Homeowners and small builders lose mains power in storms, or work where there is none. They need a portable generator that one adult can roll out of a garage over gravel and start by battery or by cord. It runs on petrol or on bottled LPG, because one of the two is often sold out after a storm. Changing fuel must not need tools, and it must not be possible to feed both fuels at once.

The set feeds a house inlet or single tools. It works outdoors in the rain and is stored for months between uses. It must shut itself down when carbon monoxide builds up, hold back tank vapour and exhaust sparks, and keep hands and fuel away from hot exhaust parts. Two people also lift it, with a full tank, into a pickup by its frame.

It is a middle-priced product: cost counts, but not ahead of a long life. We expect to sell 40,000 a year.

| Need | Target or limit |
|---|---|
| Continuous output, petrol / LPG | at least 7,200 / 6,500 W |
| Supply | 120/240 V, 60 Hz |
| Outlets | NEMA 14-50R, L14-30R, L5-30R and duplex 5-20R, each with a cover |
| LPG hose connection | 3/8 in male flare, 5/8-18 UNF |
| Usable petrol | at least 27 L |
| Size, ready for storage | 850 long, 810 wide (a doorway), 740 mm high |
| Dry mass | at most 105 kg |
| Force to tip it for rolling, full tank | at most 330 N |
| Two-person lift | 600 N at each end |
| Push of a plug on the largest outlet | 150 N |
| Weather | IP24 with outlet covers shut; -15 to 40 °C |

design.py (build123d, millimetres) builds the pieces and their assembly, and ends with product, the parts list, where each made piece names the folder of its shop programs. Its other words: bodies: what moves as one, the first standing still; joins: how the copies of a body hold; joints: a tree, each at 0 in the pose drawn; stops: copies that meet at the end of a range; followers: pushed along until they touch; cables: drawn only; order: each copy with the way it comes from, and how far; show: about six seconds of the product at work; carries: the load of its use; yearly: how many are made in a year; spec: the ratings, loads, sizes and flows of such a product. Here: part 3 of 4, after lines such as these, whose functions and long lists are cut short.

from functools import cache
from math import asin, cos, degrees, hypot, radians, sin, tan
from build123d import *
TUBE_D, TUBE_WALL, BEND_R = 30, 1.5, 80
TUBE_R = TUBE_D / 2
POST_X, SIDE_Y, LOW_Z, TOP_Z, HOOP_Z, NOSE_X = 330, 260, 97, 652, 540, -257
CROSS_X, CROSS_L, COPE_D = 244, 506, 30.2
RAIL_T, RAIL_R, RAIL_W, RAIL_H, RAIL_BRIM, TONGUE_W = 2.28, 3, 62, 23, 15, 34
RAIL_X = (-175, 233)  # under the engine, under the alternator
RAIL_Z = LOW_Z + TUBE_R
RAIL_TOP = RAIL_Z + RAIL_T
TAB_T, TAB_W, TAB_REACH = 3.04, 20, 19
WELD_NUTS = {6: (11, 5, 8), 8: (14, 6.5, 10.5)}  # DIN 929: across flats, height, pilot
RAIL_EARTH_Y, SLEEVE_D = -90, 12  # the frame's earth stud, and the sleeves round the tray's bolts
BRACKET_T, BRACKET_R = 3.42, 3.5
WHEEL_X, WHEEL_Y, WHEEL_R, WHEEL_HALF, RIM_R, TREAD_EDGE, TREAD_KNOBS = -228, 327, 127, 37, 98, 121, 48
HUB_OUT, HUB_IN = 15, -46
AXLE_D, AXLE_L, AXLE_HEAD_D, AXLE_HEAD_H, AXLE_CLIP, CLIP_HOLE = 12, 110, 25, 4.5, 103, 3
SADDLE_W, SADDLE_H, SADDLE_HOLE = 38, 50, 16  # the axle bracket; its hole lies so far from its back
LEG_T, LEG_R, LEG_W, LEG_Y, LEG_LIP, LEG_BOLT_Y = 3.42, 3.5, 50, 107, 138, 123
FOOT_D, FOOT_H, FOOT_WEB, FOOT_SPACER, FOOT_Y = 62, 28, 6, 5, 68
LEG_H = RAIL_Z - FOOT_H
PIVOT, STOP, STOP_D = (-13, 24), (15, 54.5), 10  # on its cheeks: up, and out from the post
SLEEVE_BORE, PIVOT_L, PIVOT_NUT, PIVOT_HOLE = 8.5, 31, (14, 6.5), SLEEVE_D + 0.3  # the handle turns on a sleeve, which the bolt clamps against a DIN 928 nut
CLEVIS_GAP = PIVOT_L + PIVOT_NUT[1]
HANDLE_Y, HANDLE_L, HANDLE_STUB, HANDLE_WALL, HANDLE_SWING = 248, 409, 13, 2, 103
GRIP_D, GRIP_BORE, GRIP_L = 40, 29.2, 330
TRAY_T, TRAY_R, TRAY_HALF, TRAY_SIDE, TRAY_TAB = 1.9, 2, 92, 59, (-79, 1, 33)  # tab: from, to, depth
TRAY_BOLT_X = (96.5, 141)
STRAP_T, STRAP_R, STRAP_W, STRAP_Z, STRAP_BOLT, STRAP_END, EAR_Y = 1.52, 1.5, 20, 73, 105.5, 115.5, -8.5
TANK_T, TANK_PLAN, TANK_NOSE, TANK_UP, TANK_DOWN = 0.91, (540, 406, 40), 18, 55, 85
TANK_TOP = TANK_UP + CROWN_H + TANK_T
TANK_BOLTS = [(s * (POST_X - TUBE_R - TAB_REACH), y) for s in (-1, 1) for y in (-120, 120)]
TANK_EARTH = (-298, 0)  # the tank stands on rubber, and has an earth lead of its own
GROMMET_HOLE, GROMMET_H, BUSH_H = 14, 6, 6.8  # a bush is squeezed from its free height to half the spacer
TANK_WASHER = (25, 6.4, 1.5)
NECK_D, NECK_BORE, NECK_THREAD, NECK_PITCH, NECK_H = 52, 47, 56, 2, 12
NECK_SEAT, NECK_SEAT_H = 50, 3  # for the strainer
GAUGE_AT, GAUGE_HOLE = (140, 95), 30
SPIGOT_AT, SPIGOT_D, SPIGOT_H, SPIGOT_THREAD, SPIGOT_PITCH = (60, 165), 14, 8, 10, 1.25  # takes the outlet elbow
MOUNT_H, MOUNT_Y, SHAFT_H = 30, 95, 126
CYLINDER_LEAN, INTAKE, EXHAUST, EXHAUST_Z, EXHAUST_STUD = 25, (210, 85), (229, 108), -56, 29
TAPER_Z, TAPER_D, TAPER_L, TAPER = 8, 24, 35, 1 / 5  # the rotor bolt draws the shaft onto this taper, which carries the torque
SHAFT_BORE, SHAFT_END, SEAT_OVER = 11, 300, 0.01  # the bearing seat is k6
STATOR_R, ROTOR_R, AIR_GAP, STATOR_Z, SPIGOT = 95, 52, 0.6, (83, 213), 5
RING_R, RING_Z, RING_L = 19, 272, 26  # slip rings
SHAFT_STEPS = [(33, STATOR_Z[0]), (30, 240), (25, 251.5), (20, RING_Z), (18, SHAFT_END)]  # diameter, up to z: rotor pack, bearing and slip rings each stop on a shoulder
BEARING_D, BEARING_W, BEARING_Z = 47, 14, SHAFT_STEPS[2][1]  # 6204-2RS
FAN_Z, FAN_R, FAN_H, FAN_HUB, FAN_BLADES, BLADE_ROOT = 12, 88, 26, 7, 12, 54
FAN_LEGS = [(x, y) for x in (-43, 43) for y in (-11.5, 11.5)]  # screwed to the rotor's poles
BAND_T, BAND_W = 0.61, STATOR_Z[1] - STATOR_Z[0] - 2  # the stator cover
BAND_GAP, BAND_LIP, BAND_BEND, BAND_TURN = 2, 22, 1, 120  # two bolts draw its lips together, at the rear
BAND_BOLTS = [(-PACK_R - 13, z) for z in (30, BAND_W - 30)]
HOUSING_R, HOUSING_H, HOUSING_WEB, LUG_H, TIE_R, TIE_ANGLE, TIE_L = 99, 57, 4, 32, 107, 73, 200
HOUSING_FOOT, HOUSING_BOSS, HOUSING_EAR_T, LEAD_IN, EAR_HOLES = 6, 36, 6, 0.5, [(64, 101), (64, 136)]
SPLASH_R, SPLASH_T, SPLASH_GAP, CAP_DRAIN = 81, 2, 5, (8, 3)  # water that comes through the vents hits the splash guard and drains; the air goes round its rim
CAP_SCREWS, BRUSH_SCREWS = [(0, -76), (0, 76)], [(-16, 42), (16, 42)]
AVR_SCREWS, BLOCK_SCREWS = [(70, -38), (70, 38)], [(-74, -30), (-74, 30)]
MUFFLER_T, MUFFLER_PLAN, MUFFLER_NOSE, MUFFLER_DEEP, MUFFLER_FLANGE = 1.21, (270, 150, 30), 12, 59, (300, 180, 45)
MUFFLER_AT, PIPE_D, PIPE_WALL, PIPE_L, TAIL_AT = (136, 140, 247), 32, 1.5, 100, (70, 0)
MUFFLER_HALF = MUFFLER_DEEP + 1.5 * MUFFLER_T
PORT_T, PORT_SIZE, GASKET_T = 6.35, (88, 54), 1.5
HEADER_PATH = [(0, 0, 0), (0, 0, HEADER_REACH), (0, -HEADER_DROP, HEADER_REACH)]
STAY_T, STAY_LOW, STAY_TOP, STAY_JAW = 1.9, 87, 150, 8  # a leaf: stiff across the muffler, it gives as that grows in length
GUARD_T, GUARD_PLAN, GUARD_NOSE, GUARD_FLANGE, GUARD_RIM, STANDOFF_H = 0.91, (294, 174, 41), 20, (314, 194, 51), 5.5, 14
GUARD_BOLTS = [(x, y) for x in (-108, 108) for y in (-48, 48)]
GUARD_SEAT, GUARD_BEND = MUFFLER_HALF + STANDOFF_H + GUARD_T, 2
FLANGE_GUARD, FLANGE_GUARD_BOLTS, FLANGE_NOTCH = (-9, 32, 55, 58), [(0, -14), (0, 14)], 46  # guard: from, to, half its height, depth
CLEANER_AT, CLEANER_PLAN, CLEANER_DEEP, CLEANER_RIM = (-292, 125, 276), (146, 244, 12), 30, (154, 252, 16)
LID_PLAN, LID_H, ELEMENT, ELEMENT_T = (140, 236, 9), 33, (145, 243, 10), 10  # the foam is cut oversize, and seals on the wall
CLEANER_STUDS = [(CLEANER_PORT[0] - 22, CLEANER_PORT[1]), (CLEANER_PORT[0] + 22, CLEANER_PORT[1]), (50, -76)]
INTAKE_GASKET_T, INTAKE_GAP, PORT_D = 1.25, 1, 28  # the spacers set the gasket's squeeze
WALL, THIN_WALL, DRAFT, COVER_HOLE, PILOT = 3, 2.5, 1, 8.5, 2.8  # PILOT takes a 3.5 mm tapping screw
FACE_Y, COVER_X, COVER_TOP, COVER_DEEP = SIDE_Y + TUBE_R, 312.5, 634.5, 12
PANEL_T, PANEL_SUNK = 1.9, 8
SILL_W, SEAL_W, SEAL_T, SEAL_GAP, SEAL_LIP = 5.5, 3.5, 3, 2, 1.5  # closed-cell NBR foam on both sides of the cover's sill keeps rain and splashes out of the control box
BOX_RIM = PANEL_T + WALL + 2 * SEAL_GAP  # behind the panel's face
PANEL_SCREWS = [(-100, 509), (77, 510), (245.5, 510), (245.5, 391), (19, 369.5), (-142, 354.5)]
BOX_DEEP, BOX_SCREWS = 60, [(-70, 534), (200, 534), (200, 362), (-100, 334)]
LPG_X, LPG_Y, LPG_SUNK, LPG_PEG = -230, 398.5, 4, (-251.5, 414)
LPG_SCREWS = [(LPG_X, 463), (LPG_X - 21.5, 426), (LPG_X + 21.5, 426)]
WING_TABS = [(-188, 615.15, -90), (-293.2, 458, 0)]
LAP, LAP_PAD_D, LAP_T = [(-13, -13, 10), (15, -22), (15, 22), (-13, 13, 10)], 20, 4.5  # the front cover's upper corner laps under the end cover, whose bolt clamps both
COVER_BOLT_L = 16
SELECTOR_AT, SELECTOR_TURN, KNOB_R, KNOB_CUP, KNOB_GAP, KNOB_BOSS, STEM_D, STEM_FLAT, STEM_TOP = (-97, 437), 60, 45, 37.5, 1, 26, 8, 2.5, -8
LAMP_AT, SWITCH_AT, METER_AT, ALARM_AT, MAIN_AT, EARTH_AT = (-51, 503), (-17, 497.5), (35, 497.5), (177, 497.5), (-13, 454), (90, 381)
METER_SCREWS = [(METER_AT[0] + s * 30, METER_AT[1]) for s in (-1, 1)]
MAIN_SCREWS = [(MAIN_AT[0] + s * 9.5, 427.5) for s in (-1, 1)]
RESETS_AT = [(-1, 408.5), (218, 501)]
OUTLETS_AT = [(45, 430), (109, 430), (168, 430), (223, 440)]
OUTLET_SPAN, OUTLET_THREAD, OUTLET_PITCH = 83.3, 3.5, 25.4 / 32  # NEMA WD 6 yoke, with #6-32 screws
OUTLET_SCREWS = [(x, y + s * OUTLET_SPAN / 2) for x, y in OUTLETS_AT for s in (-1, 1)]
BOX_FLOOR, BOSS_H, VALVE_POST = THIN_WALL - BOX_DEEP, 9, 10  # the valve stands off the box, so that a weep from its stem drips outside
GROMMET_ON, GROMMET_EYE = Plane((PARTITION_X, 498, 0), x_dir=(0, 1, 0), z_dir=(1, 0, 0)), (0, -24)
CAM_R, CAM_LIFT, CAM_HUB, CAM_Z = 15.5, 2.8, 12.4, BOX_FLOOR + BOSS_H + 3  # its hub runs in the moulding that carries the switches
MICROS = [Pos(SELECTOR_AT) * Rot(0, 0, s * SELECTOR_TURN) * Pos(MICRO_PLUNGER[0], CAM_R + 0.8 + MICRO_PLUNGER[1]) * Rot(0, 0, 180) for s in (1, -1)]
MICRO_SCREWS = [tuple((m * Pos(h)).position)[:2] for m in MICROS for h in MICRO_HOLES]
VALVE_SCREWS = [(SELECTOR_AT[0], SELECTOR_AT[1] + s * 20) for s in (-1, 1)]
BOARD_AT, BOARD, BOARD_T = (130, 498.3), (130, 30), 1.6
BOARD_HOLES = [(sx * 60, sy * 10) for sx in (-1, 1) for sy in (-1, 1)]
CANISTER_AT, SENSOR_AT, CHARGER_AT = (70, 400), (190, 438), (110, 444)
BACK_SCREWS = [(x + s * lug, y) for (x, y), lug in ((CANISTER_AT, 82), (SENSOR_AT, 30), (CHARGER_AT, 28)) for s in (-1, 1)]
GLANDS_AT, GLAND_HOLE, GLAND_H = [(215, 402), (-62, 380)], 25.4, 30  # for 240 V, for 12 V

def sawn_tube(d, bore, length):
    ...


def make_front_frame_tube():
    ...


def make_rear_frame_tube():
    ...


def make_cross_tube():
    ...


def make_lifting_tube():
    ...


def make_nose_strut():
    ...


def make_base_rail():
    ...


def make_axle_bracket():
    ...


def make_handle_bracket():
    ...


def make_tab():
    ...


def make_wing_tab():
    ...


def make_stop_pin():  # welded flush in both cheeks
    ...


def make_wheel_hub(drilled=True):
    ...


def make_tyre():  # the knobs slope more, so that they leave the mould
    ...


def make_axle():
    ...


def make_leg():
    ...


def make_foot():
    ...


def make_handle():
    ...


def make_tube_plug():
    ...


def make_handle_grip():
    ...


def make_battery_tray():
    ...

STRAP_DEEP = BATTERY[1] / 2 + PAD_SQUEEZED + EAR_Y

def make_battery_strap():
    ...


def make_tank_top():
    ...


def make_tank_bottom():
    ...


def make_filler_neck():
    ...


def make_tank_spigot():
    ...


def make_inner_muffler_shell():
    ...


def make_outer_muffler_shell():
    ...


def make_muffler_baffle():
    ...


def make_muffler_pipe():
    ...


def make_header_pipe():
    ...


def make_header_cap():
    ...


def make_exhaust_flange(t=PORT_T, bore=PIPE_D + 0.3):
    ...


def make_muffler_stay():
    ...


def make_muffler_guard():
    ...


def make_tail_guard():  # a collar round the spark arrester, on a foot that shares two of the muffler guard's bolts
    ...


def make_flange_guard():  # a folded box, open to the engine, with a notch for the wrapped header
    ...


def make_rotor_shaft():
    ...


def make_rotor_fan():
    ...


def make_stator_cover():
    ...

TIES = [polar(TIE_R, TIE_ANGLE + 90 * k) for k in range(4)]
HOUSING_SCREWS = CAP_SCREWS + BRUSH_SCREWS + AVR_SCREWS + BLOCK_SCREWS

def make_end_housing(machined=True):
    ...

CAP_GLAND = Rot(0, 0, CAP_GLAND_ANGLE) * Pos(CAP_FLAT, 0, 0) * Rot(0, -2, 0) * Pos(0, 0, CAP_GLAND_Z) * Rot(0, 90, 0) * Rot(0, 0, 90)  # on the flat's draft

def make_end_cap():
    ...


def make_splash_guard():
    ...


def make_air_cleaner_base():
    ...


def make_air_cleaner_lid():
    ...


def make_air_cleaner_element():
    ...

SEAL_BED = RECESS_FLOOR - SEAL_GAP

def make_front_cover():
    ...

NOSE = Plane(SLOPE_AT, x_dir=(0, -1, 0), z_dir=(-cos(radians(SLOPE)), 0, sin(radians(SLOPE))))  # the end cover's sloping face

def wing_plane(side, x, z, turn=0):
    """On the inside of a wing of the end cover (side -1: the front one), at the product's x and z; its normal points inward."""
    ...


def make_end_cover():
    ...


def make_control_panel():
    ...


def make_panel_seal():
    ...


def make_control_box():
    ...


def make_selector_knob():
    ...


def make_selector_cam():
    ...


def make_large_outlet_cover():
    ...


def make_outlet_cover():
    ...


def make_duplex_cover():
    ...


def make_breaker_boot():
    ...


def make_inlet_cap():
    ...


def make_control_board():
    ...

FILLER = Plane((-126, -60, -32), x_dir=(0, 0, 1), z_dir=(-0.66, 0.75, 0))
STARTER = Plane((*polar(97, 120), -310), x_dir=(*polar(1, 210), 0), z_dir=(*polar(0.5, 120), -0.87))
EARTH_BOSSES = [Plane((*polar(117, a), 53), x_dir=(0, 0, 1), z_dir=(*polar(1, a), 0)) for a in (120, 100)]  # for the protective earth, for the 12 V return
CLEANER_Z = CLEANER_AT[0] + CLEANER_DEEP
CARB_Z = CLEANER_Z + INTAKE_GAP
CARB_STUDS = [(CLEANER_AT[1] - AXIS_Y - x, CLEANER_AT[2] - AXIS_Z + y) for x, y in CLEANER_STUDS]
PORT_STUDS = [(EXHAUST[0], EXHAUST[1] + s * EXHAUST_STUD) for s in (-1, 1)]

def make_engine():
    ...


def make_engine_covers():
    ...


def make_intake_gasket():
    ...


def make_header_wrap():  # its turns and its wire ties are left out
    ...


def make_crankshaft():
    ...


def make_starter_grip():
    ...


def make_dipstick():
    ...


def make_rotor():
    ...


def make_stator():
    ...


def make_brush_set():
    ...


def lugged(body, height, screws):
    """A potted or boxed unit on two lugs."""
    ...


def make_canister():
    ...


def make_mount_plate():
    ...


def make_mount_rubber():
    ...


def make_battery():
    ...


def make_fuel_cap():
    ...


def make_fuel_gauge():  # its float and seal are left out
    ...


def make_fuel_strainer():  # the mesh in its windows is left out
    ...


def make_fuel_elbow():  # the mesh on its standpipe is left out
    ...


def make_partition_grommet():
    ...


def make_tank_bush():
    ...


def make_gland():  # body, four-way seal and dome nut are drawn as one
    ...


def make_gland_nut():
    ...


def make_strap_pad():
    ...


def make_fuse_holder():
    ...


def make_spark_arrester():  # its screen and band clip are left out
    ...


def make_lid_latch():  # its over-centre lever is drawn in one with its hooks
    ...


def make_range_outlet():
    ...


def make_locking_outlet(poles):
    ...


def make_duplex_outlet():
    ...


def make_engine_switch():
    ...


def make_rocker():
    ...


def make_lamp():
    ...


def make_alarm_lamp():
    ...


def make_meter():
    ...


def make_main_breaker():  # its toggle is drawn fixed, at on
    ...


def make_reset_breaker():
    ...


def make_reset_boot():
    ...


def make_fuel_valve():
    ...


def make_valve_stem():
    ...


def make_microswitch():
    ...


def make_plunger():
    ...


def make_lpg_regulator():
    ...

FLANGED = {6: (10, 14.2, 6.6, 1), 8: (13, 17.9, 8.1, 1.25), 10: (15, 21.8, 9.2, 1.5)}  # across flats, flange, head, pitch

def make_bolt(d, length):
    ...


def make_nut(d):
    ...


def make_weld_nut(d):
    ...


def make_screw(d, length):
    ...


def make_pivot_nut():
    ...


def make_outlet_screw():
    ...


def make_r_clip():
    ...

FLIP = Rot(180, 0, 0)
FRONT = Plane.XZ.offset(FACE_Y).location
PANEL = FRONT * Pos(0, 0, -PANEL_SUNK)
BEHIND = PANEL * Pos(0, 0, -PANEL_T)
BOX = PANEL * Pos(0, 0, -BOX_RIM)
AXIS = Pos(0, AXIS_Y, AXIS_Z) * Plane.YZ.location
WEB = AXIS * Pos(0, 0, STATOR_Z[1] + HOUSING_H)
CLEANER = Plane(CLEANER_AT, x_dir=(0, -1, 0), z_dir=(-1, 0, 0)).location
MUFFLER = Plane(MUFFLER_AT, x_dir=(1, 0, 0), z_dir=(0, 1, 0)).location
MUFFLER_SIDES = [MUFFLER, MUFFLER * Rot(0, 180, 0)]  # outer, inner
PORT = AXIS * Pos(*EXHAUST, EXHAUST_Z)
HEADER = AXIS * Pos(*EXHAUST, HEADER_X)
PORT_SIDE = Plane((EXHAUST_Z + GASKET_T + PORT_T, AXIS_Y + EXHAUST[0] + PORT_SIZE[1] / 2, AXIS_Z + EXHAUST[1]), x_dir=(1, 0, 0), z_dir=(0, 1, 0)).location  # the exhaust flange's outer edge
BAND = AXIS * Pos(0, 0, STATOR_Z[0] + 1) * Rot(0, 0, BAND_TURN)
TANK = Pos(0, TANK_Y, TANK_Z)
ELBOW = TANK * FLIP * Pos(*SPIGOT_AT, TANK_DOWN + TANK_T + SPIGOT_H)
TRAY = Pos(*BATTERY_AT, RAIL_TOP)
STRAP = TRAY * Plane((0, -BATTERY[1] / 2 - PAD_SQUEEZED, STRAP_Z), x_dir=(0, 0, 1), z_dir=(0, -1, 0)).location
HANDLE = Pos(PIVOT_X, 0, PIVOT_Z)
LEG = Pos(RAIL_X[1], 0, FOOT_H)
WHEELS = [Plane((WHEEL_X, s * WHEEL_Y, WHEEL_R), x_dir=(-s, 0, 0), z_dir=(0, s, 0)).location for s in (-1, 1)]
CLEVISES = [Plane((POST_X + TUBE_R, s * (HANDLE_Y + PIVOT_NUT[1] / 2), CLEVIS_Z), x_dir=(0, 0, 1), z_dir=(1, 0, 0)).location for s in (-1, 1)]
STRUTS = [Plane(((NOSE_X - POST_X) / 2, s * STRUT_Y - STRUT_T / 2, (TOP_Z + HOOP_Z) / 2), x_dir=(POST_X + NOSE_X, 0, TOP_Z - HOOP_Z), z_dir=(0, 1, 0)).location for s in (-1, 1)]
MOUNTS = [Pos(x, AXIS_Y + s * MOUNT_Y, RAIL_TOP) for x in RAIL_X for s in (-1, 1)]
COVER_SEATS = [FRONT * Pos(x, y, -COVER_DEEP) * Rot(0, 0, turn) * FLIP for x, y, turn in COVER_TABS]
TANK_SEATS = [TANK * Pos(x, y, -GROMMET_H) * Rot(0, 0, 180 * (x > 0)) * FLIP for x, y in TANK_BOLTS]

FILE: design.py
WING_FACES = [NOSE.location * wing_plane(side, *tab).location for side in (-1, 1) for tab in WING_TABS]
WING_SEATS = [WING_FACES[0] * Pos(0, 0, LAP_T), *WING_FACES[1:]]

EAR_SEATS = [TRAY * Pos(s * STRAP_BOLT, EAR_Y + TRAY_T, STRAP_Z) * Rot(-90, 0, 0) for s in (-1, 1)]
TAB_NUTS = [seat * Pos(0, 0, TAB_T) for seat in COVER_SEATS + TANK_SEATS + WING_SEATS]
PIVOT_SEATS = [HANDLE * Plane((0, s * (HANDLE_Y + PIVOT_L / 2 + PIVOT_NUT[1]), 0), x_dir=(1, 0, 0), z_dir=(0, -s, 0)).location for s in (-1, 1)]  # inside the outer cheeks
RAIL_EARTH, FUSE = Pos(RAIL_X[1], RAIL_EARTH_Y, RAIL_TOP), Pos(93, -181, 245)  # the fuse hangs in its lead, behind the battery
VALVE_SEAT = BOX * Pos(*SELECTOR_AT, -BOX_DEEP - VALVE_POST) * FLIP

MICRO_SEATS = [BOX * Pos(0, 0, BOX_FLOOR + BOSS_H) * m for m in MICROS]
BOARD_SEAT = BOX * Pos(*BOARD_AT, BOX_FLOOR + BOSS_H)


def on(frame, points, z=0, flip=False):
    return [frame * Pos(x, y, z) * Rot(180 * flip, 0, 0) for x, y in points]


def each(places, piece):
    return [place * piece for place in places]


def middle(points):
    return [tuple(sum(v) / 2 for v in zip(*points))]


if __name__ == "__main__":
    assembly = Compound(children=[
        make_front_frame_tube(),  # Front frame tube-1
        make_rear_frame_tube(),  # Rear frame tube-1
        Plane((CROSS_X, 0, TOP_Z), x_dir=(0, 1, 0), z_dir=(1, 0, 0)).location * make_lifting_tube(),  # Lifting tube-1
        Pos(POST_X, 0, HOOP_Z) * Rot(0, 0, 90) * make_cross_tube(),  # Cross tube-1
        *each(STRUTS, make_nose_strut()),  # Nose strut
        *each([Pos(x, 0, RAIL_Z) * Rot(0, 0, 90) for x in RAIL_X], make_base_rail()),  # Base rail
        *each([Pos(WHEEL_X, s * SIDE_Y, WHEEL_R + SADDLE_HOLE + BRACKET_T) * FLIP for s in (-1, 1)], make_axle_bracket()),  # Axle bracket
        *each(CLEVISES, make_handle_bracket()),  # Handle bracket
        *each([c * Pos(STOP[0], 0, STOP[1]) * Rot(90, 0, 0) for c in CLEVISES], make_stop_pin()),  # Stop pin
        *each(COVER_SEATS + TANK_SEATS, make_tab()),  # Tab
        *each(WING_SEATS, make_wing_tab()),  # Wing tab
        *each(TAB_NUTS + EAR_SEATS, make_weld_nut(6)),  # Weld nut M6
        *each([Pos(RAIL_X[1], s * LEG_BOLT_Y, RAIL_TOP) for s in (-1, 1)], make_weld_nut(8)),  # Weld nut M8
        *each(PIVOT_SEATS, make_pivot_nut()),  # Pivot nut
        *each(on(Plane.XZ.location, [(x, LOW_Z) for x in TRAY_BOLT_X], SIDE_Y - TUBE_R), sawn_tube(SLEEVE_D, SLEEVE_BORE, TUBE_D)),  # Frame sleeve
        *each(WHEELS, make_wheel_hub()),  # Wheel hub
        *each(WHEELS, make_tyre()),  # Tyre
        *each([w * Pos(0, 0, HUB_OUT + 0.5) for w in WHEELS], make_axle()),  # Axle
        *each([w * Pos(0, 0, HUB_IN - 2.55) for w in WHEELS], sawn_tube(24, 13, 2.5)),  # Axle washer
        *each([w * Pos(0, 0, HUB_OUT + 0.5 - AXLE_CLIP) for w in WHEELS], make_r_clip()),  # R-clip
        LEG * make_leg(),  # Leg-1
        *each([Pos(RAIL_X[1], s * FOOT_Y, 0) for s in (-1, 1)], make_foot()),  # Foot
        *each(on(LEG, [(0, -FOOT_Y), (0, FOOT_Y)], -FOOT_SPACER), sawn_tube(9, 6.4, FOOT_SPACER)),  # Foot spacer
        HANDLE * make_handle(),  # Handle-1

        HANDLE * Pos(0, GRIP_L / 2, -HANDLE_L) * Rot(90, 0, 0) * make_handle_grip(),  # Handle grip-1
        *each(on(HANDLE, [(0, -HANDLE_Y), (0, HANDLE_Y)], HANDLE_STUB), make_tube_plug()),  # Tube plug
        *each([seat * Pos(0, 0, PIVOT_NUT[1]) for seat in PIVOT_SEATS], sawn_tube(SLEEVE_D, SLEEVE_BORE, PIVOT_L)),  # Pivot sleeve
        *each([seat * Pos(0, 0, CLEVIS_GAP + BRACKET_T) for seat in PIVOT_SEATS], make_bolt(8, 45)),  # Pivot bolt, thread lock
        TRAY * make_battery_tray(),  # Battery tray-1
        TRAY * Pos(0, 0, TRAY_T) * make_battery(),  # Battery-1
        STRAP * make_battery_strap(),  # Battery strap-1
        STRAP * make_strap_pad(),  # Strap pad-1
        FUSE * make_fuse_holder(),  # Fuse holder-1
        *each([m * turn for m in MOUNTS for turn in (Pos(), Pos(0, 0, MOUNT_H) * FLIP)], make_mount_plate()),  # Mount plate
        *each(MOUNTS, make_mount_rubber()),  # Mount rubber
        AXIS * make_engine(),  # Engine-1
        AXIS * make_engine_covers(),  # Engine covers-1
        AXIS * make_crankshaft(),  # Crankshaft-1
        AXIS * STARTER.location * make_starter_grip(),  # Starter grip-1
        AXIS * FILLER.location * make_dipstick(),  # Dipstick-1
        AXIS * make_rotor_shaft(),  # Rotor shaft-1
        AXIS * Pos(0, 0, FAN_Z) * make_rotor_fan(),  # Rotor fan-1
        *each(on(AXIS, FAN_LEGS, STATOR_Z[0] - WALL, True), make_screw(5, 16)),  # Fan screw
        AXIS * make_rotor(),  # Wound rotor-1
        AXIS * Pos(0, 0, BEARING_Z) * sawn_tube(28.6, SHAFT_STEPS[3][0], BEARING_W),  # Bearing inner ring-1
        AXIS * Pos(0, 0, BEARING_Z) * sawn_tube(BEARING_D, 28.7, BEARING_W),  # Bearing outer ring-1
        AXIS * Pos(0, 0, RING_Z) * sawn_tube(2 * RING_R, SHAFT_STEPS[4][0] - 0.04, RING_L),  # Slip rings-1
        AXIS * Pos(0, 0, SHAFT_END) * make_bolt(10, 285),  # Rotor bolt-1
        AXIS * make_stator(),  # Wound stator-1
        BAND * make_stator_cover(),  # Stator cover-1
        *each(on(BAND * Plane.YZ.location, BAND_BOLTS, BAND_GAP / 2 + BAND_T), make_bolt(6, 12)),  # Stator cover bolt
        *each(on(BAND * Plane.YZ.location, BAND_BOLTS, -BAND_GAP / 2 - BAND_T, True), make_nut(6)),  # Stator cover nut
        AXIS * Pos(0, 0, STATOR_Z[1]) * make_end_housing(),  # End housing-1
        *each(on(AXIS, TIES, STATOR_Z[1] + LUG_H), make_bolt(6, TIE_L)),  # Stator bolt
        AXIS * make_brush_set(),  # Brush set-1
        *each(on(WEB, middle(AVR_SCREWS)), lugged((26, 62), 28, AVR_SCREWS)),  # Voltage regulator
        *each(on(WEB, middle(BLOCK_SCREWS)), lugged((20, 46), 18, BLOCK_SCREWS)),  # Terminal block
        WEB * make_splash_guard(),  # Splash guard-1
        WEB * make_end_cap(),  # End cap-1
        AXIS * make_intake_gasket(),  # Intake gasket-1
        CLEANER * make_air_cleaner_base(),  # Air cleaner base-1
        *each(on(CLEANER, CLEANER_STUDS, -CLEANER_DEEP - INTAKE_GAP), sawn_tube(9, 6.4, THIN_WALL + INTAKE_GAP)),  # Air cleaner spacer
        *each([CLEANER * Pos(0, 0, -k * ELEMENT_T) for k in (2, 1)], make_air_cleaner_element()),  # Air cleaner element
        CLEANER * make_air_cleaner_lid(),  # Air cleaner lid-1
        *each([CLEANER * Rot(0, 0, turn) * Pos(0, CLEANER_RIM[1] / 2, 0) for turn in (0, 180)], make_lid_latch()),  # Lid latch
        PORT * make_exhaust_flange(GASKET_T, 29),  # Exhaust gasket-1
        PORT * Pos(0, 0, GASKET_T) * make_exhaust_flange(),  # Exhaust flange-1
        HEADER * make_header_pipe(),  # Header pipe-1
        HEADER * Pos(HEADER_PATH[-1]) * Rot(90, 0, 0) * make_header_cap(),  # Header cap-1
        HEADER * make_header_wrap(),  # Header wrap-1
        MUFFLER * Pos(*TAIL_AT, -8) * make_muffler_pipe(),  # Muffler pipe-1
        MUFFLER * FLIP * Pos(0, 0, MUFFLER_T / 2) * make_inner_muffler_shell(),  # Inner muffler shell-1
        MUFFLER * Pos(0, 0, -MUFFLER_T / 2) * make_muffler_baffle(),  # Muffler baffle-1
        MUFFLER * Pos(0, 0, MUFFLER_T / 2) * make_outer_muffler_shell(),  # Outer muffler shell-1
        AXIS * Pos(0, 0, STATOR_Z[1] + HOUSING_EAR_T) * make_muffler_stay(),  # Muffler stay-1
        *each([place for side in MUFFLER_SIDES for place in on(side, GUARD_BOLTS, MUFFLER_HALF)] + on(PORT_SIDE, FLANGE_GUARD_BOLTS), sawn_tube(12, 6, STANDOFF_H)),  # Weld standoff
        *each([side * Pos(0, 0, GUARD_RIM) for side in MUFFLER_SIDES], make_muffler_guard()),  # Muffler guard
        MUFFLER * Pos(*TAIL_AT, PIPE_L - 8) * make_spark_arrester(),  # Spark arrester-1
        MUFFLER * Pos(*TAIL_AT, GUARD_SEAT) * make_tail_guard(),  # Tail guard-1
        PORT_SIDE * Pos(0, 0, STANDOFF_H) * make_flange_guard(),  # Flange guard-1
        TANK * make_tank_top(),  # Tank top-1
        TANK * FLIP * make_tank_bottom(),  # Tank bottom-1
        TANK * Pos(0, 0, TANK_TOP) * make_filler_neck(),  # Filler neck-1
        ELBOW * Pos(0, 0, -SPIGOT_H) * make_tank_spigot(),  # Tank spigot-1
        ELBOW * make_fuel_elbow(),  # Fuel elbow-1
        TANK * Pos(0, 0, TANK_TOP + NECK_H - NECK_SEAT_H) * make_fuel_strainer(),  # Fuel strainer-1
        TANK * Pos(0, 0, TANK_TOP + NECK_H) * make_fuel_cap(),  # Fuel cap-1
        TANK * Pos(*GAUGE_AT, TANK_TOP) * make_fuel_gauge(),  # Fuel gauge-1
        *each(on(TANK, TANK_BOLTS) + on(TANK, TANK_BOLTS, flip=True), make_tank_bush()),  # Tank bush
        *each(on(TANK, TANK_BOLTS, -GROMMET_H), sawn_tube(9, 6.4, 2 * GROMMET_H)),  # Tank spacer
        *each(on(TANK, TANK_BOLTS, GROMMET_H), sawn_tube(*TANK_WASHER)),  # Tank washer
        FRONT * make_front_cover(),  # Front cover-1
        NOSE * make_end_cover(),  # End cover-1
        FRONT * make_lpg_regulator(),  # LPG regulator-1
        FRONT * Pos(LPG_X, LPG_Y) * make_inlet_cap(),  # Inlet cap-1
        *each([FRONT * Pos(0, 0, z) for z in (SEAL_BED, SEAL_BED - WALL - SEAL_T)], make_panel_seal()),  # Panel seal
        BEHIND * make_control_panel(),  # Control panel-1
        BOX * make_control_box(),  # Control box-1
        BOX * GROMMET_ON.location * make_partition_grommet(),  # Partition grommet-1
        PANEL * Pos(SELECTOR_AT) * make_selector_knob(),  # Selector knob-1
        BOX * Pos(*SELECTOR_AT, CAM_Z) * make_selector_cam(),  # Selector cam-1
        VALVE_SEAT * make_fuel_valve(),  # Fuel valve-1
        BOX * Pos(SELECTOR_AT) * make_valve_stem(),  # Valve stem-1
        *each(MICRO_SEATS, make_microswitch()),  # Microswitch
        *each(MICRO_SEATS, make_plunger()),  # Microswitch plunger
        BOARD_SEAT * make_control_board(),  # Control board-1
        *each(on(BOX, [CANISTER_AT], -BOX_DEEP, True), make_canister()),  # Carbon canister
        *each(on(BOX, [SENSOR_AT], -BOX_DEEP, True), lugged((44, 34), 20, BACK_SCREWS[2:4])),  # CO module
        *each(on(BOX, [CHARGER_AT], -BOX_DEEP, True), lugged((44, 28), 20, BACK_SCREWS[4:])),  # Battery charger
        *each(on(BOX, GLANDS_AT, -BOX_DEEP, True) + [WEB * CAP_GLAND], make_gland()),  # Cable gland
        *each(on(BOX, GLANDS_AT, BOX_FLOOR) + on(WEB * CAP_GLAND, [(0, 0)], -THIN_WALL, True), make_gland_nut()),  # Gland nut

        PANEL * Pos(OUTLETS_AT[0]) * make_range_outlet(),  # Outlet 14-50R-1
        PANEL * Pos(OUTLETS_AT[1]) * make_locking_outlet(4),  # Outlet L14-30R-1
        PANEL * Pos(OUTLETS_AT[2]) * make_locking_outlet(3),  # Outlet L5-30R-1
        PANEL * Pos(OUTLETS_AT[3]) * make_duplex_outlet(),  # Outlet 5-20R-1
        PANEL * Pos(OUTLETS_AT[0]) * make_large_outlet_cover(),  # Large outlet cover-1
        *each(on(PANEL, OUTLETS_AT[1:3]), make_outlet_cover()),  # Outlet cover
        PANEL * Pos(OUTLETS_AT[3]) * make_duplex_cover(),  # Duplex cover-1
        BEHIND * Pos(MAIN_AT) * make_main_breaker(),  # Main breaker-1
        BEHIND * Pos(MAIN_AT) * make_breaker_boot(),  # Breaker boot-1
        BEHIND * Pos(RESETS_AT[0]) * make_reset_breaker(),  # Breaker 30 A-1
        BEHIND * Pos(RESETS_AT[1]) * make_reset_breaker(),  # Breaker 20 A-1
        *each(on(PANEL, RESETS_AT), make_reset_boot()),  # Breaker nut
        PANEL * Pos(SWITCH_AT) * make_engine_switch(),  # Engine switch-1
        PANEL * Pos(SWITCH_AT) * make_rocker(),  # Engine switch rocker-1
        PANEL * Pos(LAMP_AT) * make_lamp(),  # Indicator lamp-1
        PANEL * Pos(ALARM_AT) * make_alarm_lamp(),  # CO lamp-1
        PANEL * Pos(METER_AT) * make_meter(),  # Meter-1
        *each([s * Pos(0, 0, -WALL) * FLIP for s in COVER_SEATS + WING_FACES], make_bolt(6, COVER_BOLT_L)),  # Cover bolt
        *each(on(STRAP, [(0, -STRAP_BOLT), (0, STRAP_BOLT)], STRAP_T - STRAP_DEEP), make_bolt(6, 12)),  # Strap bolt
        *each(on(MUFFLER, GUARD_BOLTS[:2], GUARD_SEAT) + on(MUFFLER, GUARD_BOLTS[2:], GUARD_SEAT + GUARD_T) + on(MUFFLER_SIDES[1], GUARD_BOLTS, GUARD_SEAT) + on(PORT_SIDE, FLANGE_GUARD_BOLTS, STANDOFF_H + GUARD_T), make_bolt(6, 12)),  # Guard bolt
        *each(on(TANK, TANK_BOLTS, GROMMET_H + TANK_WASHER[2]), make_bolt(6, 25)),  # Tank bolt
        *each(on(LEG, [(0, -FOOT_Y), (0, FOOT_Y)], -FOOT_SPACER, True), make_bolt(6, 16)),  # Foot bolt
        *each(on(LEG, [(0, -FOOT_Y), (0, FOOT_Y)], LEG_T), make_nut(6)),  # Foot nut
        *each(on(LEG, [(0, -LEG_BOLT_Y), (0, LEG_BOLT_Y)], LEG_H - LEG_T, True), make_bolt(8, 16)),  # Leg bolt
        *each(on(Plane.XZ.location, [(x, LOW_Z) for x in TRAY_BOLT_X], FACE_Y + TRAY_T), make_bolt(8, 45)),  # Tray bolt
        *each(on(Plane.XZ.location, [(x, LOW_Z) for x in TRAY_BOLT_X], SIDE_Y - TUBE_R, True), make_nut(8)),  # Tray nut
        *each([m * Pos(0, 0, -RAIL_T) * FLIP for m in MOUNTS] + [m * Pos(0, 0, MOUNT_H + HOUSING_FOOT) for m in MOUNTS[2:]], make_nut(8)),  # Mount nut
        *each(on(AXIS, PORT_STUDS, EXHAUST_Z + GASKET_T + PORT_T), make_nut(8)),  # Exhaust nut
        *each(on(AXIS, EAR_HOLES, STATOR_Z[1] + HOUSING_EAR_T + STAY_T), make_bolt(8, 20)),  # Stay bolt
        *each(on(AXIS, EAR_HOLES, STATOR_Z[1], True), make_nut(8)),  # Stay nut
        *each(on(CLEANER, CLEANER_STUDS, THIN_WALL - CLEANER_DEEP), make_nut(6)),  # Air cleaner nut
        BEHIND * Pos(EARTH_AT) * FLIP * make_bolt(6, 16),  # Earth stud-1
        *each([*[AXIS * boss.location for boss in EARTH_BOSSES], RAIL_EARTH, TANK * Pos(*TANK_EARTH, TANK_T)], make_bolt(6, 12)),  # Earth bolt
        *each([PANEL * Pos(*EARTH_AT, z) for z in (0, 6)] + [RAIL_EARTH * Pos(0, 0, -RAIL_T) * FLIP, TANK * Pos(*TANK_EARTH, -TANK_T) * FLIP], make_nut(6)),  # Earth nut

        *each(on(WEB, CAP_SCREWS, SPLASH_T + THIN_WALL) + on(WEB, HOUSING_SCREWS[2:], WALL), make_screw(3.5, 13)),  # Alternator screw
        *each(on(PANEL, PANEL_SCREWS), make_screw(3.5, 13)),  # Panel screw
        *each(on(BOX, BOX_SCREWS, -WALL, True) + on(BOX, VALVE_SCREWS, -BOX_DEEP - VALVE_POST - WALL, True) + on(BOX, BACK_SCREWS, -BOX_DEEP - WALL, True), make_screw(3.5, 13)),  # Box screw
        *each(on(BOX, MICRO_SCREWS, BOX_FLOOR + BOSS_H + 10.3), make_screw(2.9, 19)),  # Microswitch screw
        *each(on(BOARD_SEAT, BOARD_HOLES, BOARD_T), make_screw(2.9, 9.5)),  # Board screw
        *each(on(PANEL, METER_SCREWS, WALL), make_screw(2.9, 9.5)),  # Meter screw
        *each(on(PANEL, OUTLET_SCREWS), make_outlet_screw()),  # Outlet screw
        *each(on(PANEL, MAIN_SCREWS), make_screw(3, 8)),  # Breaker screw
        *each(on(PANEL, [SELECTOR_AT], STEM_TOP + THIN_WALL), make_screw(4, 12)),  # Knob screw
        *each(on(FRONT, LPG_SCREWS, -LPG_SUNK), make_screw(5, 12)),  # Regulator screw
    ])


# ---------------------------------------------------------------- the product
def made(material, finish, *names, **more):
    return {n: {"folder": n.lower().replace(" ", "_"), "material": material, "finish": finish, **more} for n in names}


def bought(what, finish, material, grams, *threads, **more):
    return {"bought": what, "finish": finish, "material": material, "grams": grams, "threads": list(threads), **more}


def thread(male, d, pitch, start, end):
    return {"male": male, "d": d, "pitch": pitch, "from": start, "to": end}


def bolts(d, length, *names, full=False, lock="serrated"):
    unit = bought(f"hex flange bolt M{d} x {length}, class 8.8, zinc plated, {lock}, DIN 6921", "zinc steel", "steel, class 8.8", round(make_bolt(d, length).volume * 0.00785, 1),
                  thread(True, d, FLANGED[d][3], (0, 0, min(0, 2 * d + 12 - length) if length > 30 and not full else 0), (0, 0, -length)))
    return dict.fromkeys(names, unit)


def nuts(d, *names):
    return dict.fromkeys(names, bought(f"serrated flange nut M{d}, class 8, zinc plated, DIN 6923", "zinc steel", "steel, class 8", d - 1, thread(False, d, FLANGED[d][3], (0, 0, 0), (0, 0, d))))


def some(name, *numbers):
    """The copies from the first number to the last; one number counts from 1."""
    return [f"{name}-{k}" for k in range(numbers[0] if numbers[1:] else 1, numbers[-1] + 1)]


def put(copies, way=None, travel=40, **more):
    return {"put": [copies] if isinstance(copies, str) else copies, **({"from": way, "travel": travel} if way else {}), **more}


def group(name, *steps):
    return {"group": name, "steps": steps}


def spot(frame, *point):
    return (frame * Pos(*point)).position


def hinge(name, frame, **more):
    return {"name": name, "type": "hinge", "on": "frame", "moves": name, "at": frame.position, "axis": frame.z_axis.direction, **more}


def slide(name, frame, way, travel, **more):
    return {"name": name, "type": "slide", "on": "frame", "moves": name, "at": frame.position, "axis": spot(frame, *way) - frame.position, "range": [0, travel], **more}


def cable(d, finish, *points, body="frame", ends_on=None):
    """Straight runs between corners (x, y, z) or (x, y, z, bend radius), each rounded to what a hose or a wire bears."""
    radii = [p[3] if len(p) > 3 else d * (HOSE_BEND if finish == HOSE else WIRE_BEND) for p in map(tuple, points)]
    points = [Vector(tuple(p)[:3]) for p in points]
    ways = [(b - a).normalized() for a, b in zip(points, points[1:])]
    through = [[body, points[0], ways[0]]]
    for at, radius, into, out in zip(points[1:], radii[1:], ways, ways[1:]):
        reach = radius * tan(radians(into.get_angle(out) / 2))
        through += [[body, at - into * reach, into], [body, at + out * reach, out]]
    return {"d": d, "finish": finish, "through": [*through, [ends_on or body, points[-1], ways[-1]]]}


X, Y, Z = Vector(1, 0, 0), Vector(0, 1, 0), Vector(0, 0, 1)
FRAME_PAINT, TANK_PAINT, HOT_PAINT, BLACK, YELLOW = "#2b2d30 paint", "#f2b705 paint", "#55585c paint", "#26282b plastic", "#f2b705 plastic"
ENGINE = "petrol and LPG engine 439 cc, 11 kW at 3600 rpm, taper shaft, with carburettor, governor, oil alert, charge coil, recoil and 12 V electric starter with its relay"
VALVE = "rotary dual fuel valve, petrol, off and LPG, with detent and stops"
MICRO = "snap-action microswitch V3, plunger, 5 A 250 V, tabs 4.8"
MOUNT = "rubber buffer mount 40 x 30 M8, two studs 23 mm"
SWITCH = "rocker switch 29 x 35, cut-out 30.2 x 22.2, two poles: start, run and off, 12 V 16 A, sealed front IP65"
GLAND = "cable gland M25 x 1.5 with four-way seal, nylon, IP68"
BEARING = "ball bearing 6204-2RS, 20 x 47 x 14, sealed on both sides and greased for life"
PATCH = "with thread lock patch"
RESET_COPIES = ["Breaker 30 A-1", "Breaker 20 A-1"]
FLAP_COPIES = ["Large outlet cover-1", "Outlet cover-1", "Outlet cover-2", "Duplex cover-1"]
OUTLET_COPIES = ["Outlet 14-50R-1", "Outlet L14-30R-1", "Outlet L5-30R-1", "Outlet 5-20R-1"]
TUBES = ["Front frame tube-1", "Rear frame tube-1"]

pieces = {
    **made("mild steel S235", FRAME_PAINT, "Front frame tube", "Rear frame tube", "Cross tube", "Lifting tube", "Nose strut", "Stop pin", "Axle bracket", "Tab", "Wing tab"),
    **made("structural steel S355", FRAME_PAINT, "Handle", "Handle bracket", "Leg"),
    **made("steel DC01", FRAME_PAINT, "Base rail", "Battery tray", "Battery strap"),
    **made("steel DC01", FRAME_PAINT, "Stator cover", flexible=True),
    **made("structural steel S355", "#3c4046 paint", "Control panel"),  # takes the push of a 50 A plug
    **made("steel DC01", TANK_PAINT, "Tank top", "Tank bottom"),
    **made("mild steel S235", TANK_PAINT, "Filler neck", "Tank spigot"),
    **made("steel DC01", HOT_PAINT, "Inner muffler shell", "Outer muffler shell", "Muffler baffle", "Header cap"),
    **made("galvanised steel DX51D", "zinc steel", "Muffler guard", "Tail guard", "Flange guard"),  # left bright, so that it radiates little
    **made("mild steel S235", HOT_PAINT, "Header pipe", "Muffler pipe", "Exhaust flange"),
    **made("structural steel S355", HOT_PAINT, "Muffler stay"),
    **made("bolt steel 23MnB4", "zinc steel", "Axle"),
    **made("steel C45", "steel", "Rotor shaft"),
    **made("aluminium A380", "aluminium", "End housing"),
    **made("PP-GF30", "#d9dbde plastic", "Front cover"),
    **made("PP", "#d9dbde plastic", "End cover"),
    **made("PP", YELLOW, "Wheel hub"),
    **made("PP", BLACK, "Air cleaner base", "Air cleaner lid"),
    **made("PA6-GF30", BLACK, "Rotor fan"),
    **made("PA6-GF30", YELLOW, "Selector knob"),
    **made("PA6-GF30 V0", BLACK, "End cap", "Splash guard"),
    **made("PP V0", BLACK, "Control box"),
    **made("acetal (POM)", "white plastic", "Selector cam"),
    **made("TPE", BLACK, "Large outlet cover", "Outlet cover", "Duplex cover"),
    **made("rubber CR", "black rubber", "Inlet cap"),
    **made("TPU", "clear", "Breaker boot"),
    **made("rubber EPDM", "black rubber", "Foot"),
    **made("foam", "black rubber", "Tyre", "Handle grip", "Air cleaner element", "Panel seal"),
    **made("FR4", "green", "Control board"),
    "Engine": bought(ENGINE, "aluminium", "cast aluminium", 26000, *[thread(False, 6, 1, boss.origin, boss.offset(-14).origin) for boss in EARTH_BOSSES],
                     *[thread(False, 6, 1, (*at, 40), (*at, 62)) for at in TIES],
                     *[thread(False, 8, 1.25, (s * MOUNT_Y, -SHAFT_H, RAIL_X[0]), (s * MOUNT_Y, 26 - SHAFT_H, RAIL_X[0])) for s in (-1, 1)],
                     *[thread(True, 8, 1.25, (*at, EXHAUST_Z), (*at, EXHAUST_Z + 19)) for at in PORT_STUDS],
                     *[thread(True, 6, 1, (*at, CARB_Z), (*at, CLEANER_Z - 9.5)) for at in CARB_STUDS[:2]]),
    "Engine covers": bought(ENGINE, "#35383c paint", "pressed steel", 4500, thread(True, 6, 1, (*CARB_STUDS[2], CARB_Z), (*CARB_STUDS[2], CLEANER_Z - 9.5))),
    "Crankshaft": bought(ENGINE, "steel", "forged steel", 190, thread(False, 10, 1.5, (0, 0, 11), (0, 0, TAPER_Z + TAPER_L))),
    "Starter grip": bought(ENGINE, BLACK, "PA6", 40),
    "Dipstick": bought(ENGINE, YELLOW, "PA6", 20),
    "Wound rotor": bought("wound two-pole rotor pack for an 8 kW alternator, 104 x 130, class H insulation", "copper", "electrical steel and copper", 7500,
                          *[thread(False, 5, 0.8, (*at, STATOR_Z[0]), (*at, STATOR_Z[0] + 16)) for at in FAN_LEGS]),
    "Wound stator": bought("wound stator pack 190 x 140, 120/240 V 60 Hz 8 kW, class H insulation", "copper", "electrical steel and copper", 16500),
    "Slip rings": bought("moulded slip ring pair 38 x 18", "copper", "copper and phenolic", 70),
    "Brush set": bought("carbon brush set, two sprung brushes in their holder", BLACK, "phenolic and carbon", 25),
    "Voltage regulator": bought("potted automatic voltage regulator for an 8 kW brush alternator", BLACK, "potted", 180),
    "Terminal block": bought("terminal block, 4 studs, 250 V 50 A", BLACK, "phenolic", 60),
    "Bearing inner ring": bought(BEARING, "steel", "bearing steel 100Cr6", 30),
    "Bearing outer ring": bought(BEARING, "steel", "bearing steel 100Cr6", 78),
    "Mount plate": bought(MOUNT, "zinc steel", "zinc steel", 28, thread(True, 8, 1.25, (0, 0, 0), (0, 0, -23))),
    "Mount rubber": bought(MOUNT, "black rubber", "rubber, 55 shore a", 37),
    "Battery": bought("sealed lead acid battery 12 V 15 Ah, 180 x 75 x 165", "#4a4e54 plastic", "ABS case", 4800),
    "Fuel cap": bought("fuel cap M56 x 2 with its seal", BLACK, "PA6", 60, thread(False, NECK_THREAD, NECK_PITCH, (0, 0, -8), (0, 0, 0))),
    "Fuel gauge": bought("snap-in float fuel gauge with seal and roll-over vent", BLACK, "acetal", 70),
    "Fuel strainer": bought("filler strainer basket 46 x 60, with a fill mark that leaves 1 L of air", "white plastic", "PA6", 14),
    "Fuel elbow": bought("tank outlet elbow M10 x 1.25 with lock nut, seal and standpipe screen, for 1/4 in hose", "brass", "brass", 35, thread(True, SPIGOT_THREAD, SPIGOT_PITCH, (0, 0, 0), (0, 0, -10))),
    "Tank washer": bought("large or penny washer M6, 25 x 1.5, zinc steel", "zinc steel", "zinc steel", 5.4),
    "Tank bush": bought("stepped rubber bush 18 x 6.8, for a 14 mm hole", "black rubber", "rubber NBR", 1.3),
    "Tank spacer": bought("steel spacer 9 x 6.4 x 12", "zinc steel", "zinc steel", 3),
    "Foot spacer": bought("steel spacer 9 x 6.4 x 5", "zinc steel", "zinc steel", 1.2),
    "Air cleaner spacer": bought("steel spacer 9 x 6.4 x 3.5", "zinc steel", "zinc steel", 0.9),
    "Frame sleeve": bought("steel spacer 12 x 8.5 x 30", FRAME_PAINT, "mild steel", 13),
    "Pivot sleeve": bought("steel spacer 12 x 8.5 x 31", "zinc steel", "zinc steel", 14),
    "Pivot nut": bought("square weld nut M8, DIN 928", FRAME_PAINT, "mild steel", 7, thread(False, 8, 1.25, (0, 0, 0), (0, 0, PIVOT_NUT[1]))),
    **{f"Weld nut M{d}": bought(f"hex weld nut M{d}, DIN 929", FRAME_PAINT, "mild steel", d - 3, thread(False, d, FLANGED[d][3], (0, 0, -0.8), (0, 0, WELD_NUTS[d][1]))) for d in WELD_NUTS},
    "Strap pad": bought("self-adhesive foam strip 20 x 5", "black rubber", "foam EPDM", 2),
    "Fuse holder": bought("in-line blade fuse holder with 7.5 A fuse, 32 V", BLACK, "PVC", 12),
    "Cable gland": bought(GLAND, BLACK, "PA6", 19, thread(True, 25, 1.5, (0, 0, 0), (0, 0, -9))),
    "Gland nut": bought(GLAND, BLACK, "PA6", 3, thread(False, 25, 1.5, (0, 0, 0), (0, 0, 6))),
    "Partition grommet": bought("slot-in grommet 16 x 32, 10 mm hole, for a 2 mm wall", "black rubber", "rubber NBR", 5),
    "Battery charger": bought("potted regulator-rectifier for a charge coil, 12 V 2 A", BLACK, "potted", 55),
    "Carbon canister": bought("carbon canister 54 x 140", BLACK, "PA6", 260),
    "Fuel valve": bought(VALVE, "zinc", "zinc", 90),
    "Valve stem": bought(VALVE, "brass", "brass", 30, thread(False, 4, 0.7, (0, 0, STEM_TOP + BOX_RIM - 12), (0, 0, STEM_TOP + BOX_RIM))),
    "LPG regulator": bought("LPG demand regulator, 3/8 in male flare inlet", "aluminium", "aluminium", 520, *[thread(False, 5, 0.8, (*at, -18), (*at, -7)) for at in LPG_SCREWS]),
    "Exhaust gasket": bought("exhaust gasket, 58 mm studs", "steel", "graphite on steel", 12),
    "Intake gasket": bought("carburettor gasket, 44 mm studs", "black rubber", "rubber NBR", 2),
    "Header wrap": bought("glass fibre exhaust wrap 25 mm, with wire ties", "#cfc8b4 paint", "glass fibre cloth", 30),
    "Spark arrester": bought("spark arrester screen with band clip, for 32 mm pipe", "stainless steel", "stainless steel 304", 25),
    "Weld standoff": bought("weld standoff M6 x 14", HOT_PAINT, "mild steel", 9, thread(False, 6, 1, (0, 0, 0), (0, 0, STANDOFF_H))),
    "Lid latch": bought("spring clip latch 40 mm", "zinc steel", "spring steel", 10, flexible=True),
    "R-clip": bought("R-clip 2.5 mm, for 9 to 13 mm pin, DIN11024, zinc-plated", "zinc steel", "spring steel", 4.1, flexible=True),
    "Tube plug": bought("ribbed tube plug for 30 x 2 tube", BLACK, "LDPE", 2),
    "Axle washer": {"bought": "ISO7089 M12"},
    "Microswitch": bought(MICRO, BLACK, "pbt", 6.1),
    "Microswitch plunger": bought(MICRO, "red plastic", "pbt", 0.1),
    "Engine switch": bought(SWITCH, BLACK, "PA6", 10),
    "Engine switch rocker": bought(SWITCH, "red plastic", "PA6", 2),
    "Indicator lamp": bought("snap-in LED lamp 12 V 0.2 W, sealed front IP65", "green plastic", "PC", 4),

    "CO lamp": bought("snap-in LED warning lamp 12 V 0.2 W, sealed front IP65", "#b3261e plastic", "PC", 12),
    "CO module": bought("carbon monoxide shut-off module 12 V 0.5 W", BLACK, "ABS V0", 45),
    "Meter": bought("panel meter for volts, hertz and hours, 240 V 1 W, sealed front IP65", BLACK, "ABS V0", 45),
    "Main breaker": bought("two-pole circuit breaker 33 A 250 V", BLACK, "phenolic", 130, *[thread(False, 3, 0.5, (x - MAIN_AT[0], y - MAIN_AT[1], -8), (x - MAIN_AT[0], y - MAIN_AT[1], 0)) for x, y in MAIN_SCREWS]),
    **{f"Breaker {amps} A": bought(f"push-to-reset circuit breaker {amps} A 250 V", BLACK, "phenolic", 22, thread(True, 11, 1, (0, 0, 0), (0, 0, 8))) for amps in (30, 20)},
    "Breaker nut": bought("sealing boot nut M11 x 1", "#8a8e94 plastic", "PVC on brass", 3, thread(False, 11, 1, (0, 0, 0), (0, 0, 4))),
    **{copy[:-2]: bought(f"panel socket NEMA {rating}", BLACK, "PA6 V0", 120, *[thread(False, OUTLET_THREAD, OUTLET_PITCH, (0, s * OUTLET_SPAN / 2, -PANEL_T - 4), (0, s * OUTLET_SPAN / 2, -PANEL_T)) for s in (-1, 1)])
       for copy, rating in zip(OUTLET_COPIES, ("14-50R, 120/240 V 50 A", "L14-30R, 120/240 V 30 A", "L5-30R, 120 V 30 A", "5-20R duplex GFCI, 120 V 20 A"))},
    **bolts(6, 12, "Strap bolt", "Guard bolt", "Earth bolt", "Stator cover bolt"), **bolts(6, 16, "Earth stud", "Foot bolt"), **bolts(6, TIE_L, "Stator bolt"),
    **bolts(6, COVER_BOLT_L, "Cover bolt", lock=PATCH), **bolts(6, 25, "Tank bolt", lock=PATCH), **bolts(8, 45, "Pivot bolt, thread lock", lock=PATCH),
    **bolts(8, 16, "Leg bolt"), **bolts(8, 20, "Stay bolt"), **bolts(8, 45, "Tray bolt", full=True), **bolts(10, 285, "Rotor bolt"),
    **nuts(6, "Foot nut", "Air cleaner nut", "Earth nut", "Stator cover nut"), **nuts(8, "Tray nut", "Mount nut", "Exhaust nut", "Stay nut"),
    **dict.fromkeys(["Alternator screw", "Panel screw", "Box screw"], {"bought": "TAPPING 3.5x13"}),
    **dict.fromkeys(["Board screw", "Meter screw"], {"bought": "TAPPING 2.9x9.5"}),
    "Microswitch screw": {"bought": "TAPPING 2.9x19"},
    "Outlet screw": bought("fillister head screw #6-32 x 5/16, zinc plated", "zinc steel", "zinc steel", 1, thread(True, OUTLET_THREAD, OUTLET_PITCH, (0, 0, 0), (0, 0, -7.9))),
    "Breaker screw": {"bought": "ISO7045 M3x8"},  # this and the next three are set with thread lock
    "Fan screw": {"bought": "ISO7045 M5x16"},
    "Knob screw": {"bought": "ISO7045 M4x12"},
    "Regulator screw": {"bought": "ISO7045 M5x12"},
}

TABS = some("Tab", 8) + some("Wing tab", 4)
NUTTED = [*zip(TABS + ["Battery tray-1"] * 2, some("Weld nut M6", 14)), *zip(some("Handle bracket", 2) + ["Base rail-2"] * 2, some("Pivot nut", 2) + some("Weld nut M8", 2))]
welds = [
    *NUTTED,
    *[[TUBES[0], sleeve] for sleeve in some("Frame sleeve", 2)],
    TUBES,
    *[[tube, copy] for tube in TUBES for copy in ["Lifting tube-1", "Cross tube-1", *some("Base rail", 2)]],
    *[[tube, f"{name}-{k + 1}"] for k, tube in enumerate(TUBES) for name in ("Nose strut", "Axle bracket", "Handle bracket")],
    *[[f"Handle bracket-{k}", f"Stop pin-{k}"] for k in (1, 2)],
    *[[TUBES[0], tab] for tab in some("Tab", 5) + some("Wing tab", 2)],
    *[[TUBES[1], tab] for tab in ["Tab-6", *some("Wing tab", 3, 4)]],
    *[["Cross tube-1", tab] for tab in some("Tab", 7, 8)],
    ["Tank top-1", "Tank bottom-1"], ["Tank top-1", "Filler neck-1"], ["Tank bottom-1", "Tank spigot-1"],  # a resistance seam round the flange
    ["Exhaust flange-1", "Header pipe-1"], ["Header cap-1", "Header pipe-1"], ["Muffler baffle-1", "Muffler pipe-1"],
    *[["Exhaust flange-1", copy] for copy in some("Weld standoff", 9, 10)],
    *[["Outer muffler shell-1", copy] for copy in ["Muffler baffle-1", "Muffler stay-1", "Header pipe-1", "Muffler pipe-1", *some("Weld standoff", 4)]],
    *[["Inner muffler shell-1", copy] for copy in ["Muffler baffle-1", "Muffler stay-1", *some("Weld standoff", 5, 8)]],
]

order = [
    put(TUBES[0]), put(some("Frame sleeve", 2), -Y), put("Nose strut-1", Y, 190), put(["Lifting tube-1", "Cross tube-1", "Base rail-1"], Y),
    group("rail", put("Base rail-2"), put(some("Weld nut M8", 2), Z)), put("@rail", Y),
    group("rear half", put(TUBES[1]), put("Nose strut-2", -Y, 190)), put("@rear half", Y), put(some("Axle bracket", 2), Z),
    *[step for k in (1, 2) for step in (group(f"clevis {k}", put(f"Handle bracket-{k}"), put(f"Pivot nut-{k}", X, 55), put(f"Stop pin-{k}", Y, 50)), put(f"@clevis {k}", X))],
    *[step for (tab, nut), seat, way in zip(NUTTED, TAB_NUTS, [-Y] * 4 + [Z] * 4 + [-Y, -Y, Y, Y]) for step in (group(nut.lower(), put(tab), put(nut, seat.z_axis.direction)), put(f"@{nut.lower()}", way, 25))],
    put("Earth bolt-3", Z), put("Earth nut-3", -Z),
    group("rotor", put("Rotor shaft-1"), put("Wound rotor-1", X, 250), put("Rotor fan-1", -X, 90), put(some("Fan screw", 4), -X, 100),
          put(["Bearing inner ring-1", "Bearing outer ring-1"], X, 60), put("Slip rings-1", X)),
    group("power unit",
          put(["Engine-1", "Engine covers-1", "Crankshaft-1", "Starter grip-1", "Dipstick-1"]), put("@rotor", X, 100), put("Rotor bolt-1", X, 300),
          put("Wound stator-1", X, 280), put("Stator cover-1", X, 250), put(some("Stator cover bolt", 2), BAND.x_axis.direction, 20), put(some("Stator cover nut", 2), -BAND.x_axis.direction, 20),
          put("End housing-1", X, 110), put(some("Stator bolt", 4), X, 240),
          put(["Brush set-1", "Voltage regulator-1", "Terminal block-1"], X, 60), put(some("Alternator screw", 3, 8), X), put("Splash guard-1", X, 60),
          group("cap", put("End cap-1"), put("Cable gland-3", (WEB * CAP_GLAND).z_axis.direction), put("Gland nut-3", -(WEB * CAP_GLAND).z_axis.direction, 15)), put("@cap", X, 60), put(some("Alternator screw", 2), X, 70),
          *[put([f"Mount plate-{2 * k - 1}", f"Mount rubber-{k}", f"Mount plate-{2 * k}"], -Z) for k in (1, 2, 3, 4)], put(some("Mount nut", 5, 6), Z, 20),
          *[put(copy, (AXIS * boss.location).z_axis.direction, 20) for copy, boss in zip(some("Earth bolt", 2), EARTH_BOSSES)]),
    put("@power unit", path=[28 * Z, 720 * X]), put(some("Mount nut", 4), -Z),
    put("Intake gasket-1", -X), put("Air cleaner base-1", -X, 100), put(some("Air cleaner spacer", 3), -X), put(some("Air cleaner nut", 3), -X), *[put(copy, -X) for copy in some("Air cleaner element", 2)],
    put("Air cleaner lid-1", -X, 80), put("Lid latch-1", Z, 15), put("Lid latch-2", -Z, 15),
    group("muffler",
          put("Outer muffler shell-1"), put("Header pipe-1", Z, 180), put("Header cap-1", -Z), put("Exhaust flange-1", -X), put("Muffler pipe-1", Y, 90), put(some("Weld standoff", 4) + some("Weld standoff", 9, 10), Y),
          put("Muffler baffle-1", -Y), put("Inner muffler shell-1", -Y), put(some("Weld standoff", 5, 8), -Y), put("Muffler stay-1", Z),
          put("Muffler guard-2", -Y, 170), put(some("Guard bolt", 5, 8), -Y), put("Header wrap-1", in_place="wound")),
    put("Exhaust gasket-1", X), put("@muffler", path=[18 * X, 320 * Y]), put(some("Exhaust nut", 2), X, 15), put(some("Stay bolt", 2), X, 25), put(some("Stay nut", 2), -X, 20),
    put("Muffler guard-1", Y, 160), put(some("Guard bolt", 2), Y), put("Spark arrester-1", Y), put("Tail guard-1", Y, 60), put(some("Guard bolt", 3, 4), Y),
    put("Flange guard-1", Y, 80), put(some("Guard bolt", 9, 10), Y),
    group("tank", put("Tank top-1"), put("Filler neck-1", Z), group("sump", put("Tank bottom-1"), put("Tank spigot-1", -Z)), put("@sump", -Z),
          put("Fuel elbow-1", -Z, 55), put("Fuel strainer-1", Z, 70), put(some("Tank bush", 4), Z), put(some("Tank bush", 5, 8), -Z), put(some("Tank spacer", 4), Z)),
    put("@tank", path=[2 * Z, 500 * Y]), put(some("Tank washer", 4), Z, 20), put(some("Tank bolt", 4) + ["Earth bolt-4"], Z, 28), put("Earth nut-4", -Z, 20), put(["Fuel cap-1", "Fuel gauge-1"], Z),
